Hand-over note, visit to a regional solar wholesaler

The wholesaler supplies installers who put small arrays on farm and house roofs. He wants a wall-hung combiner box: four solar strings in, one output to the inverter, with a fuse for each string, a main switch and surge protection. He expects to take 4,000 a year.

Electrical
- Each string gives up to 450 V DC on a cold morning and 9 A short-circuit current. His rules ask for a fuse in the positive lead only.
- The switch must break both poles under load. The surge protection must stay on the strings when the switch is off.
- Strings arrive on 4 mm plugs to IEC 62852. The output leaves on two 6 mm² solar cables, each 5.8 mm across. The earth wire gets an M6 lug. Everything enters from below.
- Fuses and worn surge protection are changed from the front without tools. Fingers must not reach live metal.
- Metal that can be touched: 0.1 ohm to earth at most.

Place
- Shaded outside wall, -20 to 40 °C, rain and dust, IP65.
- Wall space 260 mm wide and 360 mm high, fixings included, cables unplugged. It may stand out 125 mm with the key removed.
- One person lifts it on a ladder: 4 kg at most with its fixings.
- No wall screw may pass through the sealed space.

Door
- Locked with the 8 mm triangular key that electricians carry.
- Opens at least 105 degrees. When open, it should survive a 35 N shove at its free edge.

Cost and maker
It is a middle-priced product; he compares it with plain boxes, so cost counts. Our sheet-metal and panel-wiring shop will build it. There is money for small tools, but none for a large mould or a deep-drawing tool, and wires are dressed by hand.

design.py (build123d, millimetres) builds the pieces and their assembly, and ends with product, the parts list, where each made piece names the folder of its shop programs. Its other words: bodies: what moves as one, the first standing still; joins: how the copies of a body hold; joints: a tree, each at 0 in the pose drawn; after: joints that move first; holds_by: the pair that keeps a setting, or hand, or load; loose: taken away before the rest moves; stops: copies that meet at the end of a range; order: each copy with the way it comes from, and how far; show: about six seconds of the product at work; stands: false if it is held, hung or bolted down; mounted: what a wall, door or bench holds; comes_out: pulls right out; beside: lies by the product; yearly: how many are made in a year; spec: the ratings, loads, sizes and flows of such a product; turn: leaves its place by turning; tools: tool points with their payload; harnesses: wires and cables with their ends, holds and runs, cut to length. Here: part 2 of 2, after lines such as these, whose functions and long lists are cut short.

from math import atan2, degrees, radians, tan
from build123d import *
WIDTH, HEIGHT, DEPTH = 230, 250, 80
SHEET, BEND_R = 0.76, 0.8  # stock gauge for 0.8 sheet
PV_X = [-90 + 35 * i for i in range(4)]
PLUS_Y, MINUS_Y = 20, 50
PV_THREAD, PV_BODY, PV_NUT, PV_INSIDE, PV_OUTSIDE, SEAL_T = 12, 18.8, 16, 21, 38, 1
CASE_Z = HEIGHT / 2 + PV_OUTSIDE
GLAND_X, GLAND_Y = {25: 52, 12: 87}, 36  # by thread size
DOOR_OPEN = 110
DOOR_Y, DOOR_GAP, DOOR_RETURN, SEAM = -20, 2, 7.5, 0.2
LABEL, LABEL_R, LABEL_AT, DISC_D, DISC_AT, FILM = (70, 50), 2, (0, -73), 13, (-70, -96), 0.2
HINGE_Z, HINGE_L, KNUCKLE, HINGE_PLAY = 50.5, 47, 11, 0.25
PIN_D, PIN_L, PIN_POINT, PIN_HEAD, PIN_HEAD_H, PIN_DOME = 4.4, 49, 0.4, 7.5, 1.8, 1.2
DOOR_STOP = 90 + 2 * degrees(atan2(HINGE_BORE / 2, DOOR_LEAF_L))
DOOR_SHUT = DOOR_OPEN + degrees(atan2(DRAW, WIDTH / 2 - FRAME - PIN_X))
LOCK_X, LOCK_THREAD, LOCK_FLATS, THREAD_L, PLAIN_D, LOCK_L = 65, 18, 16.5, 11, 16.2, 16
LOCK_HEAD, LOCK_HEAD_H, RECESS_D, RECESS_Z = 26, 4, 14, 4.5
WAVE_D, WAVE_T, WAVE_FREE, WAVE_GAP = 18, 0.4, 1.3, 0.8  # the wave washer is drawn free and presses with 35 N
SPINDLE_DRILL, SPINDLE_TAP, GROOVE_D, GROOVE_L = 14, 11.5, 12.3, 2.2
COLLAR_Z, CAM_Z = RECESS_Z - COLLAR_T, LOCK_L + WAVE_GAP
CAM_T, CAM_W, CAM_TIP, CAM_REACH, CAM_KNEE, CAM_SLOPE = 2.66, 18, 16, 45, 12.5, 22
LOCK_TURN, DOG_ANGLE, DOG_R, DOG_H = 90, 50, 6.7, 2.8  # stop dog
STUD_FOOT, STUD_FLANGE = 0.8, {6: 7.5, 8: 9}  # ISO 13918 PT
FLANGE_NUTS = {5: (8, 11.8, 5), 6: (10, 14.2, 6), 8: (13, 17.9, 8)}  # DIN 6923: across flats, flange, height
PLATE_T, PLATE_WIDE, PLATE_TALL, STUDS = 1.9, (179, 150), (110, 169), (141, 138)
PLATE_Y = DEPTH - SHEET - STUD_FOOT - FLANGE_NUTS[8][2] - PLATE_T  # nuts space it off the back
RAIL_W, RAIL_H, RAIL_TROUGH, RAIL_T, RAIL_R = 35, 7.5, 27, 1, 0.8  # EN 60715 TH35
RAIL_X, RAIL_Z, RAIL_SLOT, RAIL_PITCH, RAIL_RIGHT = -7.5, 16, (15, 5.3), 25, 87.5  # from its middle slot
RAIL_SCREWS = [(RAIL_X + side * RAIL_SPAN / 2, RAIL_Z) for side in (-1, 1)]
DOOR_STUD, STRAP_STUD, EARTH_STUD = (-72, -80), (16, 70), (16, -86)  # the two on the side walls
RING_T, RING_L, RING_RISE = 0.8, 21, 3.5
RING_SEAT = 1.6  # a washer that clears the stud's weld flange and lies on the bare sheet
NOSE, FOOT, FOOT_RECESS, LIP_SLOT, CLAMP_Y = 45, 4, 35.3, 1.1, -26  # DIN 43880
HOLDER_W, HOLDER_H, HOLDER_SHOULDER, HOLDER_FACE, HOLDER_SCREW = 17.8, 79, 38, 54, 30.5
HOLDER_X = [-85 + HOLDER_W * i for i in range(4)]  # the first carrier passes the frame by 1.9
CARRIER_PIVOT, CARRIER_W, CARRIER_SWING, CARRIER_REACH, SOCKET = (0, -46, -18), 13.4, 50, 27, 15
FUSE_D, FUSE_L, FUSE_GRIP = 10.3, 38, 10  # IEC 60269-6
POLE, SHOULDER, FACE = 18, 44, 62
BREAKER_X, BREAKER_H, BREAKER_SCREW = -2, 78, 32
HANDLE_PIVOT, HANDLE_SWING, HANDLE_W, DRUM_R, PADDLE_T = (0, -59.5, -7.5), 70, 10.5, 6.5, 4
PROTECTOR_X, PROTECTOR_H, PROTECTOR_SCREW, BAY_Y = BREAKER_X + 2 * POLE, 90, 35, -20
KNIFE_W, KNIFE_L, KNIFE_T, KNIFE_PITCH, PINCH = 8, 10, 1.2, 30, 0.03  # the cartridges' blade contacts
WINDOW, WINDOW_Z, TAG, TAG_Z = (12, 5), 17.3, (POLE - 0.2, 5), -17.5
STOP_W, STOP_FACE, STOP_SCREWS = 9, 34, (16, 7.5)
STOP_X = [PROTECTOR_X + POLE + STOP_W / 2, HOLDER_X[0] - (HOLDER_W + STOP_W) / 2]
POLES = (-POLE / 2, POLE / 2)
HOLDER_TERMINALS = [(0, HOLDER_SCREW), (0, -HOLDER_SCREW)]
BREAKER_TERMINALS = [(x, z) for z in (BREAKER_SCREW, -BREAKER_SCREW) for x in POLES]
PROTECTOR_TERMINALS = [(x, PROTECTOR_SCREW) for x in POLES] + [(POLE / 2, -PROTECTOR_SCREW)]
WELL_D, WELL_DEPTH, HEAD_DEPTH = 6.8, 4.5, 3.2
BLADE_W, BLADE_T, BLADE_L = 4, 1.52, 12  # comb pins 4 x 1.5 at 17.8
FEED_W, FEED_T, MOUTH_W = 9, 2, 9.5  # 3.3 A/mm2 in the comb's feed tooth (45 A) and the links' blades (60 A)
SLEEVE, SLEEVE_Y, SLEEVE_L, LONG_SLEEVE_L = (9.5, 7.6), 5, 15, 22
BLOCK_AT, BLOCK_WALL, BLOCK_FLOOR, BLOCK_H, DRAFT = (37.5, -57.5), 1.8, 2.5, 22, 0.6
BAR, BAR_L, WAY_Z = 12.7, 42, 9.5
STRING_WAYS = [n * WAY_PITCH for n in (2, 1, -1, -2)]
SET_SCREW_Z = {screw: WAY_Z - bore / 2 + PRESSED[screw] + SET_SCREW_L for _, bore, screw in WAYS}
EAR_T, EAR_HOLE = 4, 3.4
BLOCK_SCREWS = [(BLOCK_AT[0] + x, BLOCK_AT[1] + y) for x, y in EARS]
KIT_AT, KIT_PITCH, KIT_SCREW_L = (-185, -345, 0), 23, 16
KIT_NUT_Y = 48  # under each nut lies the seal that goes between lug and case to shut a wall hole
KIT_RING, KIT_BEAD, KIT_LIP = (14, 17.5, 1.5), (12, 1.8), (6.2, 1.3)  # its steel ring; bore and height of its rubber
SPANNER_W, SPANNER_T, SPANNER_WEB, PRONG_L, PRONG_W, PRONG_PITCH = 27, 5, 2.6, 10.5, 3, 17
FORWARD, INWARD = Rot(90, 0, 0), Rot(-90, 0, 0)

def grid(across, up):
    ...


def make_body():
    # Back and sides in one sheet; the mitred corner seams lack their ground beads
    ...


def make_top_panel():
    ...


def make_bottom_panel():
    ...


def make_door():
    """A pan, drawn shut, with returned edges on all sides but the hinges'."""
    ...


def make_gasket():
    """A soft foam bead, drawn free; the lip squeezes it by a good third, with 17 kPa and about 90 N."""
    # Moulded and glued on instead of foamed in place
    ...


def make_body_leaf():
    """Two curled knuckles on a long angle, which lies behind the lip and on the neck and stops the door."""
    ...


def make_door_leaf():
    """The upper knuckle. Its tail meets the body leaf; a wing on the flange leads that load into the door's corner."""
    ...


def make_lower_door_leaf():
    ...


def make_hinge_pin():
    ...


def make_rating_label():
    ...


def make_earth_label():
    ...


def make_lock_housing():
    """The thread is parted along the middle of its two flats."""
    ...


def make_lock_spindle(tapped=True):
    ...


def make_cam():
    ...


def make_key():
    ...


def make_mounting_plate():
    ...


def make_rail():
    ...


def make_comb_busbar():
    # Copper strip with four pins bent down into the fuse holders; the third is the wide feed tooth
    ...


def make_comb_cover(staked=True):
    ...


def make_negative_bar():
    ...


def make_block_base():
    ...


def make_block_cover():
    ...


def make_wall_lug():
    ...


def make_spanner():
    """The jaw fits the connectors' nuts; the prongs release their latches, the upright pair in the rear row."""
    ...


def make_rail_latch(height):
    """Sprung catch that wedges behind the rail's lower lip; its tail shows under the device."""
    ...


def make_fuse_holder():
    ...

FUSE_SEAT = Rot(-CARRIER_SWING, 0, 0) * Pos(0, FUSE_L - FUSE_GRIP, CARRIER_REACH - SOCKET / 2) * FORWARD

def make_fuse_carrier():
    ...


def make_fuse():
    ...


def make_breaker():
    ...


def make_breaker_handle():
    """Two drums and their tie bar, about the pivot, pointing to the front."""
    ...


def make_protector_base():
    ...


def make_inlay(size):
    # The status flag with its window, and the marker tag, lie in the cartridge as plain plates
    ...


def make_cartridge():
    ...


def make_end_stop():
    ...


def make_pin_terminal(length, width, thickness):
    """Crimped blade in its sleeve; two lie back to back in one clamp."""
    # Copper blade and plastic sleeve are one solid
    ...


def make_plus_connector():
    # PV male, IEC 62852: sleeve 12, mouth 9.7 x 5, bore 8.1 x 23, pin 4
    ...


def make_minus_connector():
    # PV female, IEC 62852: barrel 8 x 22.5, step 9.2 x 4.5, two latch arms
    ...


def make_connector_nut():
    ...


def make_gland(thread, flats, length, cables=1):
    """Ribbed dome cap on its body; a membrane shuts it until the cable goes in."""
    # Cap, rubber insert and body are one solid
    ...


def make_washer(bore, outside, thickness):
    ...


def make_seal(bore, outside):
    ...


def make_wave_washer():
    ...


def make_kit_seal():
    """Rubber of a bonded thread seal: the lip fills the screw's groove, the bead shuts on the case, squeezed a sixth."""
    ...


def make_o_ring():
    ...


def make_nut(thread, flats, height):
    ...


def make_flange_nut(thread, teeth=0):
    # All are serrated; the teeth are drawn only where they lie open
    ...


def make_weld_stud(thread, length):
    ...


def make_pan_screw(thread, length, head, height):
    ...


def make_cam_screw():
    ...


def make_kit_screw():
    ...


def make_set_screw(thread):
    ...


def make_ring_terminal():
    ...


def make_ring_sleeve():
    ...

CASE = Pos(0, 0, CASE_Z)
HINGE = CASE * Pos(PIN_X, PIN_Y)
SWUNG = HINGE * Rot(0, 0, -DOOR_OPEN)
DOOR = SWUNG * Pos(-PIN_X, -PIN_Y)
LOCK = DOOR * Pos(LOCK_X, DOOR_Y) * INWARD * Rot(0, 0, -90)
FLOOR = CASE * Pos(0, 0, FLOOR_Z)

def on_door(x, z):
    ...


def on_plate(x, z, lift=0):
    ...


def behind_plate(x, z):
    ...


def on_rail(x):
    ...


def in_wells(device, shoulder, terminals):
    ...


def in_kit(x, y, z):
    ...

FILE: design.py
HOLDERS = [on_rail(x) for x in HOLDER_X]
CARRIERS = [holder * Pos(CARRIER_PIVOT) for holder in HOLDERS]
BREAKER, PROTECTOR, END_STOPS = on_rail(BREAKER_X), on_rail(PROTECTOR_X), [on_rail(x) for x in STOP_X]
COMB = on_rail(sum(HOLDER_X) / 4) * Pos(0, CLAMP_Y, HOLDER_H / 2)
NEGATIVE = on_plate(*BLOCK_AT)
FEED = HOLDERS[2] * Pos(0, CLAMP_Y, HOLDER_H / 2)
# Crimped terminals: the links behind and the jumpers in front on the breaker, then the jumpers on the protector
PINS = [BREAKER * Pos(x, CLAMP_Y, BREAKER_H / 2) * Rot(0, 0, turn) for turn in (0, 180) for x in POLES]
PINS += [PROTECTOR * Pos(x, CLAMP_Y, PROTECTOR_H / 2) * Rot(0, 0, 180) for x in POLES]
# Earth studs: the strap's two, and the installer's
EARTHS = [on_door(*DOOR_STUD) * Rot(0, 0, -105),
          CASE * Pos(SHEET - WIDTH / 2, *STRAP_STUD) * Rot(0, 90, 0),
          CASE * Pos(WIDTH / 2 - SHEET, *EARTH_STUD) * Rot(0, -90, 0)]
RINGS = [stud * Pos(0, 0, RING_SEAT) for stud in EARTHS[:2]]
HOLDER_SHANK = HOLDER_SHOULDER - HEAD_DEPTH + CLAMP_Y - BLADE_T
DEVICE_SHANK = SHOULDER - HEAD_DEPTH + CLAMP_Y - BLADE_T

if __name__ == "__main__":
    body_leaf, hinge_pin, end_stop = make_body_leaf(), make_hinge_pin(), make_end_stop()
    plate_stud, plate_nut, kit_nut = make_weld_stud(8, 20), make_flange_nut(8), make_flange_nut(8, teeth=20)
    earth_stud, earth_washer, earth_nut = make_weld_stud(6, 16), make_washer(8.4, 15, RING_SEAT), make_flange_nut(6)
    plus, minus, pv_nut = make_plus_connector(), make_minus_connector(), make_connector_nut()
    panel_seal, kit_seal, kit_ring = make_seal(PV_THREAD, 17), make_kit_seal(), make_washer(*KIT_RING)
    holder, carrier, fuse, cartridge = make_fuse_holder(), make_fuse_carrier(), make_fuse(), make_cartridge()
    holder_screw, device_screw = make_pan_screw(4, HOLDER_SHANK, 6.4, 2.4), make_pan_screw(4, DEVICE_SHANK, 6.4, 2.4)
    stop_screw = make_pan_screw(3, STOP_FACE - HEAD_DEPTH, 5.2, 2.4)
    link_terminal, pin_terminal = make_pin_terminal(SLEEVE_L, FEED_W, FEED_T), make_pin_terminal(SLEEVE_L, BLADE_W, BLADE_T)
    wall_lug, kit_screw = make_wall_lug(), make_kit_screw()
    assembly = Compound(children=[
        CASE * make_body(),  # Body-1
        CASE * Pos(0, 0, HEIGHT / 2) * make_top_panel(),  # Top panel-1
        FLOOR * make_bottom_panel(),  # Bottom panel-1
        DOOR * make_door(),  # Door-1
        on_door(0, 0) * make_gasket(),  # Gasket-1
        on_door(*LABEL_AT) * make_rating_label(),  # Rating label-1
        on_door(*DISC_AT) * make_earth_label(),  # Earth label-1
        *[HINGE * Pos(0, 0, z) * body_leaf for z in (HINGE_Z, -HINGE_Z)],  # Body leaf
        SWUNG * Pos(0, 0, HINGE_Z) * make_door_leaf(),  # Door leaf-1
        SWUNG * Pos(0, 0, -HINGE_Z) * make_lower_door_leaf(),  # Lower door leaf-1
        *[HINGE * Rot(turn, 0, 0) * Pos(0, 0, HINGE_L / 2 - HINGE_Z) * hinge_pin for turn in (180, 0)],  # Hinge pin
        LOCK * make_lock_housing(),  # Lock housing-1
        LOCK * make_seal(LOCK_THREAD, LOCK_HEAD),  # Lock seal-1
        LOCK * Pos(0, 0, SHEET) * make_nut(LOCK_THREAD, 26, 4),  # Lock nut-1
        LOCK * make_lock_spindle(),  # Lock spindle-1
        LOCK * Pos(0, 0, LOCK_L + WAVE_GAP / 2) * make_wave_washer(),  # Wave washer-1
        LOCK * Pos(0, 0, LOCK_L - GROOVE_L + 0.8) * make_o_ring(),  # O-ring-1
        LOCK * Pos(0, 0, CAM_Z) * make_cam(),  # Cam-1
        LOCK * Pos(0, 0, CAM_Z + CAM_T) * make_cam_screw(),  # Cam screw-1
        LOCK * Pos(0, 0, COLLAR_Z) * make_key(),  # Key-1
        *[CASE * Pos(x, DEPTH - SHEET, z) * FORWARD * plate_stud for x, z in grid(*STUDS)],  # Plate stud
        *[behind_plate(x, z) * plate_nut for x, z in grid(*STUDS)],  # Spacer nut
        on_plate(0, 0, -PLATE_T) * make_mounting_plate(),  # Mounting plate-1
        *[on_plate(x, z) * plate_nut for x, z in grid(*STUDS)],  # Plate nut
        on_plate(RAIL_X, RAIL_Z) * make_rail(),  # Rail-1
        *[on_plate(x, z, RAIL_T) * make_pan_screw(5, 10, 9.5, 3.7) for x, z in RAIL_SCREWS],  # Rail screw
        *[behind_plate(x, z) * make_flange_nut(5) for x, z in RAIL_SCREWS],  # Rail nut
        *[place * holder for place in HOLDERS],  # Fuse holder
        *[place * carrier for place in CARRIERS],  # Fuse carrier
        *[place * FUSE_SEAT * fuse for place in CARRIERS],  # Fuse
        *[place * make_rail_latch(HOLDER_H) for place in HOLDERS],  # Holder latch
        *[well * holder_screw for place in HOLDERS for well in in_wells(place, HOLDER_SHOULDER, HOLDER_TERMINALS)],  # Holder screw
        BREAKER * make_breaker(),  # Breaker-1
        BREAKER * Pos(HANDLE_PIVOT) * Rot(HANDLE_SWING / 2, 0, 0) * make_breaker_handle(),  # Breaker handle-1
        *[BREAKER * Pos(x, 0) * make_rail_latch(BREAKER_H) for x in POLES],  # Breaker latch
        *[well * device_screw for well in in_wells(BREAKER, SHOULDER, BREAKER_TERMINALS)],  # Breaker screw
        PROTECTOR * make_protector_base(),  # Protector base-1
        PROTECTOR * Pos(POLES[1], 0) * make_rail_latch(PROTECTOR_H),  # Protector latch-1
        *[well * device_screw for well in in_wells(PROTECTOR, SHOULDER, PROTECTOR_TERMINALS)],  # Protector screw
        *[PROTECTOR * Pos(x, 0) * cartridge for x in POLES],  # Cartridge
        *[PROTECTOR * Pos(x, 0, WINDOW_Z) * make_inlay(WINDOW) for x in POLES],  # Status flag
        *[PROTECTOR * Pos(x, 0, TAG_Z) * make_inlay(TAG) for x in POLES],  # Marker tag
        *[place * end_stop for place in END_STOPS],  # End stop
        *[well * stop_screw for place in END_STOPS for well in in_wells(place, STOP_FACE, [(0, z) for z in STOP_SCREWS])],  # End stop screw
        COMB * make_comb_busbar(),  # Comb busbar-1
        COMB * make_comb_cover(),  # Comb cover-1
        FEED * make_pin_terminal(LONG_SLEEVE_L, FEED_W, FEED_T),  # Feed terminal-1
        *[place * link_terminal for place in PINS[:2]],  # Link terminal
        *[place * pin_terminal for place in PINS[2:]],  # Pin terminal
        NEGATIVE * make_block_base(),  # Block base-1
        NEGATIVE * make_negative_bar(),  # Negative bar-1
        NEGATIVE * make_block_cover(),  # Block cover-1
        *[NEGATIVE * Pos(0, y, SET_SCREW_Z[4]) * make_set_screw(4) for y in STRING_WAYS],  # String clamp screw
        NEGATIVE * Pos(0, 0, SET_SCREW_Z[6]) * make_set_screw(6),  # Link clamp screw-1
        *[on_plate(x, z, EAR_T) * make_washer(3.2, 7, 0.5) for x, z in BLOCK_SCREWS],  # Block washer
        *[on_plate(x, z, EAR_T + 0.5) * make_pan_screw(3, 12, 5.6, 2.4) for x, z in BLOCK_SCREWS],  # Block screw
        *[behind_plate(x, z) * make_nut(3, 5.5, 4) for x, z in BLOCK_SCREWS],  # Block nut
        *[FLOOR * Pos(x, PLUS_Y) * plus for x in PV_X],  # Plus connector
        *[FLOOR * Pos(x, MINUS_Y) * minus for x in PV_X],  # Minus connector
        *[FLOOR * Pos(x, y) * panel_seal for y in (PLUS_Y, MINUS_Y) for x in PV_X],  # Panel seal
        *[FLOOR * Pos(x, y, SHEET) * pv_nut for y in (PLUS_Y, MINUS_Y) for x in PV_X],  # Connector nut
        FLOOR * Pos(GLAND_X[25], GLAND_Y) * make_gland(25, 30, 24, cables=2),  # Output gland-1
        FLOOR * Pos(GLAND_X[25], GLAND_Y) * make_seal(25, 30),  # Gland seal-1
        FLOOR * Pos(GLAND_X[25], GLAND_Y, SHEET) * make_nut(25, 32, 6),  # Output gland nut-1
        FLOOR * Pos(GLAND_X[12], GLAND_Y) * make_gland(12, 17, 16.5),  # Earth gland-1
        FLOOR * Pos(GLAND_X[12], GLAND_Y) * panel_seal,  # Panel seal-9
        FLOOR * Pos(GLAND_X[12], GLAND_Y, SHEET) * make_nut(12, 17, 5),  # Earth gland nut-1
        *[place * earth_stud for place in EARTHS],  # Earth stud
        *[place * earth_washer for place in EARTHS],  # Earth washer
        *[place * make_ring_terminal() for place in RINGS],  # Ring terminal
        *[place * make_ring_sleeve() for place in RINGS],  # Ring sleeve
        *[place * Pos(0, 0, RING_T) * earth_nut for place in RINGS],  # Earth nut
        EARTHS[2] * Pos(0, 0, RING_SEAT) * earth_nut,  # Earth nut-3
        *[in_kit(KIT_PITCH * i, KIT_NUT_Y, 0) * kit_seal for i in range(4)],  # Kit seal
        *[in_kit(KIT_PITCH * i, KIT_NUT_Y, 0) * kit_ring for i in range(4)],  # Kit seal ring
        *[in_kit(KIT_PITCH * i, KIT_NUT_Y, KIT_BEAD[1] + FLANGE_NUTS[8][2]) * Rot(180, 0, 0) * kit_nut for i in range(4)],  # Kit nut
        *[in_kit(KIT_PITCH * i, 12, KIT_SCREW_L) * kit_screw for i in range(4)],  # Kit screw
        *[in_kit(x, y, 0) * wall_lug for y in (67, 17) for x in (95, 177)],  # Wall lug
        in_kit(280, 0, SPANNER_T / 2) * make_spanner(),  # Spanner-1
    ])


# ---------------------------------------------------------------- product

def at(x, y, z):
    return [x, y, z + CASE_Z]


def point(place, x=0, y=0, z=0):
    return list((place * Pos(x, y, z)).position)


def way(place, x=0, y=0, z=0):
    return list((place * Pos(x, y, z)).position - place.position)


def copies(name, count, first=1):
    return [f"{name}-{first + n}" for n in range(count)]


def made(name, material, finish, **more):
    return {name: {"folder": name.lower().replace(" ", "_"), "material": material, "finish": finish, **more}}


def bought(name, material, finish, *threads, **more):
    return {"bought": name, "material": material, "finish": finish, **({"threads": list(threads)} if threads else {}), **more}


def thread(male, d, pitch, start, end):
    return {"male": male, "d": d, "pitch": pitch, "from": [0, 0, start], "to": [0, 0, end]}


def cage_threads(terminals, shoulder, d=4, pitch=0.7, end=CLAMP_Y):
    return [{"male": False, "d": d, "pitch": pitch, "from": [x, WELL_DEPTH - shoulder, z], "to": [x, end, z]} for x, z in terminals]


def put(names, side, travel):
    return {"put": names, "from": side, "travel": travel}


def clip_on(names):
    """Hooked on the rail's upper lip and swung in until the latch snaps."""
    return {"put": names, "turn": {"at": point(on_rail(0), z=RAIL_W / 2), "axis": LEFT, "angle": 7}, "path": [[0, -0.25, 2], [0, -90, 0]]}


def curved(bends):
    """Points along a smooth curve through the bends."""
    if len(bends) == 1:
        return bends
    curve = Spline(*bends)
    count = round(curve.length / 7)
    return [curve @ (n / count) for n in range(count + 1)]


def lead(name, start, end, bends, net, size, amps):
    """One wire, bent by hand."""
    return {"name": name, "after": "@comb", "ends": {"a": start, "b": end}, "wires": [[net, "a.1", "b.1", size, amps]],
            "runs": [{"via": ["a", 0, *[at(*p) for p in bends], "b"], "dressed": True}]}


def marked(wire):
    """Adds a marker sleeve where the wire enters the negative block."""
    marker = {"at": list(Vector(wire["ends"]["b"]["at"]) - Vector(FERRULE_L + MARKER_L, 0)), "along": RIGHT}
    runs = [{"via": wire["runs"][0]["via"][:-1] + ["marker"], "dressed": True},
            {"via": ["marker", MARKER_L, "b"], "cover": "white shrink", "dressed": True}]
    return {**wire, "holds": {"marker": marker}, "runs": runs}


def crimp(device, terminal, place, length=SLEEVE_L):
    return {"on": device, "drawn": terminal, "by": "ferrule", "at": point(place, 0, SLEEVE_Y, length), "out": ABOVE}


def connector_end(copy, x, y):
    return {"on": copy, "by": "lead", "at": point(FLOOR, x, y, PV_INSIDE), "out": ABOVE}


ABOVE, BELOW, FRONT, BEHIND, LEFT, RIGHT = [0, 0, 1], [0, 0, -1], [0, -1, 0], [0, 1, 0], [-1, 0, 0], [1, 0, 0]
DOOR_INSIDE, DOOR_OUTSIDE = way(LOCK, z=1), way(LOCK, z=-1)
DOOR_LEAVES = ["Door leaf-1", "Lower door leaf-1"]
STEEL, PAINT, ZINC = "steel DC01", "#d7d8d6 paint", "zinc steel"
HOLDER_UNIT = "DIN rail fuse holder 10x38 500 V DC with gPV fuse 15 A 3 W"
BREAKER_UNIT = "DIN rail DC circuit breaker 2-pole C63 500 V 63 A 10 kA 9 W"
PROTECTOR_UNIT = "DIN rail PV surge protector 2-pole 500 V DC 20/40 kA"
STOP_UNIT, RING_UNIT = "DIN rail screw end clamp", "insulated ring terminal M6 4-6 mm2"
KIT_SEAL_UNIT = "bonded thread-sealing washer for M8, steel ring with EPDM lip"
LOCK_MALE = thread(True, LOCK_THREAD, 1.5, -SEAL_T, THREAD_L)

# Where the fitter leads each wire
PLUS_LEADS = [
    [(-82, 30, -45), (-76, 18, -62), (-80, 12, -80), (-90, 12, -94), (-102, 18, -96), (-110, 28, -84), (-107, 32, -66), (-95, 30, -58), (-85, 25, -66), (-86, 21, -84)],
    [(-64, 30, -46), (-56, 16, -69), (-57, 13, -86), (-69, 22, -98), (-82, 32, -101), (-91, 38, -92), (-86, 38, -78), (-72, 32, -70), (-61, 25, -77), (-56.5, 21, -87)],
    [(-47, 30, -46), (-40, 17, -72), (-44, 23, -93), (-56, 33, -103), (-66, 37, -94), (-58, 35, -79), (-39, 29, -68), (-25, 22, -76), (-21, 20, -86)],
    [(-27, 30, -46), (-12, 17, -73), (-11, 24, -93), (-21, 34, -106), (-33, 37, -104), (-37, 37, -90), (-31, 35, -77), (-15, 28, -70), (2, 22, -76), (11, 20, -86)]]
MINUS_LEADS = [
    [(-93, 50, -85), (-95, 50, -70), (-92, 52, -49), (-78, 55, -34), (-55, 57, -28), (-29, 58, -30), (-10, 58.5, -36.5)],
    [(-57, 50, -85), (-56, 52, -60), (-45, 56, -44), (-28, 58, -40.5), (-10, 58.5, -45.5)],
    [(-22, 50, -85), (-22, 52, -73), (-16, 55, -64.5), (-8, 58, -63)],
    [(4, 48, -90)]]
FERRULE_L, MARKER_L = 5, 18
PLUS_LINK = [(HOLDER_X[2], 40, 94), (BREAKER_X + POLES[0], 40, 91)]
MINUS_LINK = [(90, PLATE_Y - WAY_Z, BLOCK_AT[1]), (84, 46, 88), (BREAKER_X + POLES[1], 40, 88)]
JUMPERS = [[(BREAKER_X + x, 30, 90), (BREAKER_X + x + POLE + 2, y, 92)] for x, y in zip(POLES, (23, 34))]  # they carry leakage and surges only
STRAP_L, STRAP = 142, [(-113, -38, -38), (-100, -25, -20), (-92, -8, -2), (-99, 5, 8), (-108, 13, 25)]

product = {
    "name": "Four-string PV combiner box",
    "yearly": 4000,
    "pieces": {
        **made("Body", STEEL, PAINT), **made("Top panel", STEEL, PAINT), **made("Bottom panel", STEEL, PAINT),
        **made("Door", STEEL, PAINT), **made("Body leaf", "structural steel S355", PAINT),
        **made("Door leaf", "mild steel S235", PAINT), **made("Lower door leaf", "mild steel S235", PAINT),
        **made("Mounting plate", STEEL, PAINT), **made("Wall lug", STEEL, PAINT),
        **made("Cam", "structural steel S355", ZINC),
        **made("Hinge pin", "cold-heading steel C10C", ZINC),
        **made("Gasket", "foam", "black rubber"),
        **made("Rating label", "PET", "#e6e6e6 plastic"), **made("Earth label", "PET", "#cc2630 plastic"),
        **made("Lock housing", "zinc", "chrome", threads=[LOCK_MALE]),
        **made("Lock spindle", "zinc", "chrome"), **made("Key", "zinc", "chrome"),
        **made("Comb busbar", "copper ETP", "tin"), **made("Comb cover", "PC-ABS V0", "#e8e8f2 plastic", set=True),
        **made("Block base", "PC V0", "#dcdbd8 plastic"), **made("Block cover", "PC V0", "#dcdbd8 plastic"),
        **made("Negative bar", "brass C360", "tin"),
        **made("Spanner", "PA6-GF30", "#1634a4 plastic"),
        "Rail": bought("slotted DIN rail EN 60715 TH35 x 7.5, cut to length", "galvanised steel DX51D", ZINC),
        "Lock seal": bought("sealing washer 18 x 26 x 1.2", "rubber EPDM", "black rubber"),
        "Lock nut": bought("thin lock nut M18x1.5", "steel", ZINC, thread(False, LOCK_THREAD, 1.5, 0, 4)),
        "Wave washer": bought("single-wave spring washer 10.5 x 18 x 0.4, 1.3 high free", "stainless spring steel 301", "stainless steel", flexible=True),
        "O-ring": {"bought": "ORING 10x1.5", "material": "rubber EPDM"},
        "Cam screw": bought("serrated hexagon flange screw DIN 6921 M5x10", "steel", ZINC, thread(True, 5, 0.8, 0, -10)),
        "Plate stud": bought("weld stud ISO 13918 PT M8x20", "stainless steel 304", "stainless steel", thread(True, 8, 1.25, STUD_FOOT, STUD_FOOT + 20)),
        "Earth stud": bought("weld stud ISO 13918 PT M6x16", "stainless steel 304", "stainless steel", thread(True, 6, 1, STUD_FOOT, STUD_FOOT + 16)),
        **{name: bought("serrated flange nut DIN 6923 M8", "steel", ZINC, thread(False, 8, 1.25, 0, 8)) for name in ("Spacer nut", "Plate nut", "Kit nut")},
        "Earth nut": bought("serrated flange nut DIN 6923 M6", "steel", ZINC, thread(False, 6, 1, 0, 6)),
        "Earth washer": bought("small plain washer ISO 7092 8.4 x 15 x 1.6", "steel", ZINC),
        "Kit screw": bought("countersunk screw DIN 965 M8x16", "steel", ZINC, thread(True, 8, 1.25, -4, -16)),
        "Rail screw": {"bought": "ISO7045 M5x10"},
        "Rail nut": bought("serrated flange nut DIN 6923 M5", "steel", ZINC, thread(False, 5, 0.8, 0, 5)),
        "Block screw": {"bought": "ISO7045 M3x12"},
        "Block nut": {"bought": "ISO10511 M3"},
        "Block washer": {"bought": "ISO7089 M3"},
        "String clamp screw": {"bought": "ISO4026 M4x8", "finish": ZINC},
        "Link clamp screw": {"bought": "ISO4026 M6x8", "finish": ZINC},
        "Fuse holder": bought(HOLDER_UNIT, "PA6 V0", "#cbcac5 plastic", *cage_threads(HOLDER_TERMINALS, HOLDER_SHOULDER), grams=42),
        "Fuse carrier": bought(HOLDER_UNIT, "PA6 V0", "#cbcac5 plastic", grams=6),
        "Fuse": bought(HOLDER_UNIT, "porcelain", "white plastic", grams=8),
        "Holder latch": bought(HOLDER_UNIT, "PA6 V0", "#b01c18 plastic"),
        "Holder screw": bought(HOLDER_UNIT, "steel", ZINC, thread(True, 4, 0.7, 0, -HOLDER_SHANK)),
        "Breaker": bought(BREAKER_UNIT, "PA6 V0", "#eeedeb plastic", *cage_threads(BREAKER_TERMINALS, SHOULDER), grams=200),
        "Breaker handle": bought(BREAKER_UNIT, "PA6 V0", "#34387e plastic"),
        "Breaker latch": bought(BREAKER_UNIT, "PA6 V0", "#d4d2cf plastic"),
        "Breaker screw": bought(BREAKER_UNIT, "steel", ZINC, thread(True, 4, 0.7, 0, -DEVICE_SHANK)),
        "Protector base": bought(PROTECTOR_UNIT, "PA6 V0", "#ee4036 plastic", *cage_threads(PROTECTOR_TERMINALS, SHOULDER), grams=100),
        "Protector latch": bought(PROTECTOR_UNIT, "PA6 V0", "#b01c18 plastic"),
        "Protector screw": bought(PROTECTOR_UNIT, "steel", ZINC, thread(True, 4, 0.7, 0, -DEVICE_SHANK)),
        "Cartridge": bought(PROTECTOR_UNIT, "PA6 V0", "#ee4036 plastic", grams=55),
        "Status flag": bought(PROTECTOR_UNIT, "PC V0", "#23903f plastic"),
        "Marker tag": bought(PROTECTOR_UNIT, "PC V0", "white plastic"),
        "End stop": bought(STOP_UNIT, "PA6 V0", "#5d5a5e plastic", *cage_threads([(0, z) for z in STOP_SCREWS], STOP_FACE, 3, 0.5, 0)),
        "End stop screw": bought(STOP_UNIT, "steel", ZINC, thread(True, 3, 0.5, 0, HEAD_DEPTH - STOP_FACE)),
        "Feed terminal": bought("crimp pin terminal 16 mm2 with long sleeve", "copper", "#c01f38 plastic", grams=8),
        "Link terminal": bought("crimp pin terminal 16 mm2 with sleeve", "copper", "#c01f38 plastic", grams=7),
        "Pin terminal": bought("crimp pin terminal 6 mm2 with sleeve", "copper", "#c01f38 plastic", grams=5),
        "Ring terminal": bought(RING_UNIT, "copper", "tin"),
        "Ring sleeve": bought(RING_UNIT, "PVC", "#f7cf2e plastic"),
        "Plus connector": bought("PV panel connector male M12 1000 V 30 A", "PC V0", "black plastic", thread(True, PV_THREAD, 1.5, 0, PV_INSIDE)),
        "Minus connector": bought("PV panel connector female M12 1000 V 30 A", "PC V0", "black plastic", thread(True, PV_THREAD, 1.5, 0, PV_INSIDE)),
        "Connector nut": bought("plastic panel nut M12x1.5", "PA6", "black plastic", thread(False, PV_THREAD, 1.5, 0, PV_INSIDE - SHEET)),
        "Panel seal": bought("sealing washer 12 x 17 x 1.2", "rubber EPDM", "black rubber"),
        "Gland seal": bought("sealing washer 25 x 30 x 1.2", "rubber EPDM", "black rubber"),
        "Kit seal": bought(KIT_SEAL_UNIT, "rubber EPDM", "black rubber"),
        "Kit seal ring": bought(KIT_SEAL_UNIT, "steel", ZINC),
        "Output gland": bought("nylon cable gland M25x1.5 IP68 with two-hole insert for 5.8 mm cables", "PA6", "white plastic", thread(True, 25, 1.5, -SEAL_T, 8)),
        "Earth gland": bought("nylon cable gland M12x1.5 IP68", "PA6", "white plastic", thread(True, 12, 1.5, -SEAL_T, 8)),
        "Output gland nut": bought("nylon locknut M25x1.5", "PA6", "white plastic", thread(False, 25, 1.5, 0, 6)),
        "Earth gland nut": bought("nylon locknut M12x1.5", "PA6", "white plastic", thread(False, 12, 1.5, 0, 5)),
    },
    "bodies": {
        "case": ["Body-1"],
        "door": ["Door-1", "Gasket-1", "Rating label-1", "Earth label-1", *DOOR_LEAVES, "Lock housing-1", "Lock seal-1", "Lock nut-1",
                 "Wave washer-1", "O-ring-1", "Earth stud-1", "Earth washer-1", "Ring terminal-1", "Ring sleeve-1", "Earth nut-1"],
        "lock": ["Lock spindle-1", "Cam-1", "Cam screw-1"],
        "key": ["Key-1"],
        "handle": ["Breaker handle-1"],
        **{f"carrier {n}": [f"Fuse carrier-{n}"] for n in range(1, 5)},
        **{f"fuse {n}": [f"Fuse-{n}"] for n in range(1, 5)},
        **{f"cartridge {n}": [f"Cartridge-{n}", f"Status flag-{n}", f"Marker tag-{n}"] for n in (1, 2)},
    },
    "joins": [
        # TIG seams, capacitor-discharge studs. The leaves are lined up on a rod in a jig. A body leaf is spot-welded on its leg and
        # stitched to the lip; a door leaf is welded round its tail and wing, and arc-spotted through the flange behind its knuckle
        *[[copy, "Body-1", "weld"] for copy in ["Top panel-1", "Bottom panel-1", *copies("Body leaf", 2), *copies("Plate stud", 4), *copies("Earth stud", 2, 2)]],
        *[[copy, "Door-1", "weld"] for copy in [*DOOR_LEAVES, "Earth stud-1"]],
        *[[copy, "Door-1", "glue"] for copy in ("Gasket-1", "Rating label-1", "Earth label-1")],
        *[[f"Hinge pin-{n}", f"Body leaf-{n}", "press"] for n in (1, 2)],
        *[[copy, "Rail-1", "snap"] for copy in [*copies("Holder latch", 4), *copies("Breaker latch", 2), "Protector latch-1"]],  # sprung sliders
        ["Comb cover-1", "Comb busbar-1", "stake"],
        ["Block cover-1", "Block base-1", "snap"],
    ],
    "joints": [
        {"name": "door", "type": "hinge", "on": "case", "moves": "door", "at": point(HINGE), "axis": ABOVE,
         "range": [DOOR_OPEN - DOOR_STOP, DOOR_SHUT], "holds_by": "hand"},  # swings freely on greased pins until the cam locks it shut
        {"name": "lock", "type": "hinge", "on": "door", "moves": "lock", "at": point(LOCK), "axis": DOOR_INSIDE,
         "range": [0, LOCK_TURN], "holds_by": ["Wave washer-1", "Cam-1"]},  # spindle and cam are greased
        {"name": "key", "type": "slide", "on": "lock", "moves": "key", "at": point(LOCK), "axis": DOOR_OUTSIDE, "range": [0, 20], "loose": True},
        {"name": "breaker", "type": "hinge", "on": "case", "moves": "handle", "at": point(BREAKER, *HANDLE_PIVOT), "axis": LEFT,
         "range": [0, HANDLE_SWING], "holds_by": ["Breaker-1", "Breaker handle-1"]},
        *[{"name": f"carrier {n}", "type": "hinge", "on": "case", "moves": f"carrier {n}", "at": point(place), "axis": RIGHT,
           "range": [0, CARRIER_SWING], "holds_by": [f"Fuse holder-{n}", f"Fuse carrier-{n}"]} for n, place in enumerate(CARRIERS, 1)],
        *[{"name": f"fuse {n}", "type": "slide", "on": f"carrier {n}", "moves": f"fuse {n}", "at": point(place * FUSE_SEAT), "axis": way(place * FUSE_SEAT, z=1),
           "range": [0, FUSE_L], "after": {f"carrier {n}": CARRIER_SWING}, "comes_out": True} for n, place in enumerate(CARRIERS, 1)],
        *[{"name": f"cartridge {n}", "type": "slide", "on": "case", "moves": f"cartridge {n}", "at": point(PROTECTOR, x, BAY_Y), "axis": FRONT,
           "range": [0, FACE + BAY_Y + KNIFE_L], "holds_by": ["Protector base-1", f"Cartridge-{n}"], "comes_out": True} for n, x in enumerate(POLES, 1)],
    ],
    "stops": [
        {"joint": "door", "at": DOOR_OPEN - DOOR_STOP, "between": ["Door leaf-1", "Body leaf-1"]},  # leaf on leaf, at both hinges
        {"joint": "door", "at": DOOR_SHUT, "between": ["Gasket-1", "Body-1"]},  # on the lips of top and bottom panel too
        *[{"joint": "lock", "at": angle, "between": ["Lock spindle-1", "Lock housing-1"]} for angle in (0, LOCK_TURN)],
    ],
    "harnesses": [  # the installer adds the output cable at the breaker and the earth wire at stud 3 and the protector
        *[lead(f"String {n} plus", {"on": f"Fuse holder-{n}", "by": "ferrule", "at": point(HOLDERS[n - 1], 0, CLAMP_Y, -HOLDER_H / 2), "out": BELOW},
               connector_end(f"Plus connector-{n}", PV_X[n - 1], PLUS_Y), curved(run), f"PV{n}+", "2.5 mm2 red 600 V", 15) for n, run in enumerate(PLUS_LEADS, 1)],
        *[marked(lead(f"String {n} minus", connector_end(f"Minus connector-{n}", PV_X[n - 1], MINUS_Y),
               {"on": "Negative bar-1", "by": "ferrule", "at": point(NEGATIVE, -BAR / 2, STRING_WAYS[n - 1], WAY_Z), "out": LEFT},
               curved(run), "DC-", "2.5 mm2 blue 600 V", 15)) for n, run in enumerate(MINUS_LEADS, 1)],
        lead("Plus link", crimp("Fuse holder-3", "Feed terminal-1", FEED, LONG_SLEEVE_L), crimp("Breaker-1", "Link terminal-1", PINS[0]),
             PLUS_LINK, "DC+", "16 mm2 red XLPE 600 V", 60),
        lead("Minus link", {"on": "Negative bar-1", "by": "ferrule", "at": point(NEGATIVE, BAR / 2, 0, WAY_Z), "out": RIGHT},
             crimp("Breaker-1", "Link terminal-2", PINS[1]), MINUS_LINK, "DC-", "16 mm2 blue XLPE 600 V", 60),
        *[lead(f"{name} jumper", crimp("Breaker-1", f"Pin terminal-{n + 1}", PINS[n + 2]), crimp("Protector base-1", f"Pin terminal-{n + 3}", PINS[n + 4]),
               JUMPERS[n], net, f"6 mm2 {colour} 600 V", 0.001)
          for n, (name, net, colour) in enumerate([("Plus", "DC+", "red"), ("Minus", "DC-", "blue")])],
        {"name": "Earth strap",
         "ends": {end: {"on": f"Earth stud-{n}", "drawn": f"Ring sleeve-{n}", "by": "ring M6", "at": point(RINGS[n - 1], RING_L, 0, RING_RISE), "out": way(RINGS[n - 1], x=1)}
                  for n, end in enumerate(("door", "case"), 1)},
         "runs": [["door", STRAP_L, *[at(*p) for p in STRAP], "case"]],
         "wires": [["PE", "door.1", "case.1", "4 mm2 clear flex"]]},
    ],
    # Pin and ring terminals go in crimped on their wires, and the clamp screws are tightened after them
    "order": [  # case and door are coated after their last weld
        {"put": ["Body-1"]},
        put(copies("Plate stud", 4), FRONT, 110),
        put(["Earth stud-2"], RIGHT, 40),
        put(["Earth stud-3"], LEFT, 40),
        put(copies("Body leaf", 2), LEFT, 30),
        put(["Top panel-1"], ABOVE, 30),
        put(["Bottom panel-1"], BELOW, 30),
        put([*copies("Panel seal", 9), "Gland seal-1"], BELOW, 10),
        put([*copies("Plus connector", 4), *copies("Minus connector", 4), "Output gland-1", "Earth gland-1"], BELOW, 30),
        {"put": copies("Connector nut", 8), "path": [[0, 0, 25], [8, 0, 0], [0, -90, 0]]},

        {"put": ["Output gland nut-1", "Earth gland nut-1"], "path": [[0, 0, 25], [-8, 0, 0], [0, -90, 0]]},
        put(["Earth washer-2"], RIGHT, 30),
        put(["Ring terminal-2", "Ring sleeve-2"], RIGHT, 30),
        put(["Earth nut-2"], RIGHT, 30),
        put(["Earth washer-3"], LEFT, 30),
        put(["Earth nut-3"], LEFT, 30),
        put(copies("Spacer nut", 4), FRONT, 110),
        {"group": "plate", "steps": [
            {"put": ["Mounting plate-1"]},
            put(["Rail-1", "Block base-1"], FRONT, 30),
            put(copies("Block washer", 2), FRONT, 30),
            put([*copies("Rail screw", 2), *copies("Block screw", 2)], FRONT, 30),
            put([*copies("Rail nut", 2), *copies("Block nut", 2)], BEHIND, 30),
            put(["Negative bar-1"], FRONT, 30),
            put([*copies("String clamp screw", 4), "Link clamp screw-1"], FRONT, 30),
            *[clip_on([f"Fuse holder-{n}", f"Fuse carrier-{n}", f"Fuse-{n}", f"Holder latch-{n}", *copies("Holder screw", 2, 2 * n - 1)]) for n in range(1, 5)],
            clip_on(["Breaker-1", "Breaker handle-1", *copies("Breaker latch", 2), *copies("Breaker screw", 4)]),
            clip_on(["Protector base-1", "Protector latch-1", *copies("Protector screw", 3)]),
            *[put([f"Cartridge-{n}", f"Status flag-{n}", f"Marker tag-{n}"], FRONT, 50) for n in (1, 2)],
            put(["End stop-1", *copies("End stop screw", 2)], RIGHT, 50),
            put(["End stop-2", *copies("End stop screw", 2, 3)], LEFT, 30),
            put(["Feed terminal-1", *copies("Link terminal", 2)], ABOVE, 45),
            put(copies("Pin terminal", 4), ABOVE, 45)]},
        {"put": ["@plate"], "path": [[0, -12, 0], [5, 0, 0], [0, -45, 0], [-5, 0, 0], [0, -50, 0]],  # tilted in, right edge first
         "turn": {"at": at(STUDS[0] / 2 + 10, PLATE_Y, 0), "axis": ABOVE, "angle": 12}},
        put(copies("Plate nut", 4), FRONT, 110),
        {"group": "comb", "steps": [{"put": ["Comb busbar-1"]}, put(["Comb cover-1"], LEFT, 70)]},
        {"put": ["@comb"], "path": [[0, 0, BLADE_L + 2], [0, -70, 0]]},
        put(["Block cover-1"], FRONT, 90),
        {"group": "door", "steps": [
            {"put": ["Door-1"]},
            *[{"put": [leaf], "path": [[0, 0, side * DOOR_RETURN], way(DOOR, y=30)]} for leaf, side in zip(DOOR_LEAVES, (-1, 1))],
            put(["Earth stud-1"], DOOR_INSIDE, 30),
            put(["Gasket-1", "Rating label-1", "Earth label-1"], DOOR_INSIDE, 30),
            put(["Lock seal-1"], DOOR_OUTSIDE, 10),
            put(["Lock housing-1"], DOOR_OUTSIDE, 30),
            put(["Lock nut-1"], DOOR_INSIDE, 30),
            put(["Lock spindle-1"], DOOR_OUTSIDE, 30),
            put(["O-ring-1"], DOOR_INSIDE, 30),
            put(["Wave washer-1"], DOOR_INSIDE, 30),
            put(["Cam-1"], DOOR_INSIDE, 30),
            put(["Cam screw-1"], DOOR_INSIDE, 30)]},
        {"put": ["@door"], "path": [way(DOOR, x=-2), way(DOOR, y=-40)]},
        *[{"put": [f"Hinge pin-{n}"], "path": [[0, 0, side * (PIN_L + 0.5)], [0, -20, 0]]} for n, side in ((1, -1), (2, 1))],
        put(["Earth washer-1"], DOOR_INSIDE, 30),
        put(["Ring terminal-1", "Ring sleeve-1"], DOOR_INSIDE, 30),
        put(["Earth nut-1"], DOOR_INSIDE, 30),
        put(["Key-1"], DOOR_OUTSIDE, 20),
        put([*copies("Kit seal", 4), *copies("Kit seal ring", 4)], FRONT, 30),
        put([*copies("Kit nut", 4), *copies("Kit screw", 4), *copies("Wall lug", 4), "Spanner-1"], FRONT, 30),
    ],
    "show": [
        {"move": {"carrier 3": CARRIER_SWING}, "seconds": 0.6},
        {"move": {"fuse 3": 25}, "seconds": 0.5},
        {"move": {"fuse 3": 0}, "seconds": 0.5},
        {"move": {"carrier 3": 0}, "seconds": 0.6},
        {"move": {"breaker": HANDLE_SWING}, "seconds": 0.6},
        {"move": {"door": DOOR_SHUT}, "seconds": 2},
        {"move": {"lock": LOCK_TURN}, "seconds": 1},
    ],
    "stands": False,
    "mounted": ["Body-1"],  # by the kit's four lugs
    "beside": [*copies("Kit seal", 4), *copies("Kit seal ring", 4), *copies("Kit nut", 4), *copies("Kit screw", 4), *copies("Wall lug", 4), "Spanner-1"],
    "spec": {
        "volts": 500, "amps": 60, "hz": 0, "ka": 10, "watts_lost": 25, "ip": "IP65", "grams": 3230,  # IP65 when locked, plugged and hung with the kit's seals
        "swap": {"pull": FRONT, "grip": "Fuse-3", "release": "carrier 3", "live": False, "tools": False},
        "mates": [["Rail-1", "DIN rail"],
                  *[[copy, "DIN foot", point(on_rail(x)), FRONT]
                    for copy, x in (("Fuse holder-2", HOLDER_X[1]), ("Breaker-1", BREAKER_X + POLES[1]), ("Protector base-1", PROTECTOR_X + POLES[1]))],
                  ["Comb busbar-1", "comb"], ["Fuse-1", "fuse 10x38"], ["Plus connector-1", "PV male"], ["Minus connector-1", "PV female"],
                  *[["Bottom panel-1", f"gland hole M{size}", point(FLOOR, x, GLAND_Y), BELOW] for size, x in GLAND_X.items()],
                  ["Earth washer-3", "stud M6", point(EARTHS[2], z=RING_SEAT), LEFT], ["Ring terminal-1", "lug M6"]],
    },
}
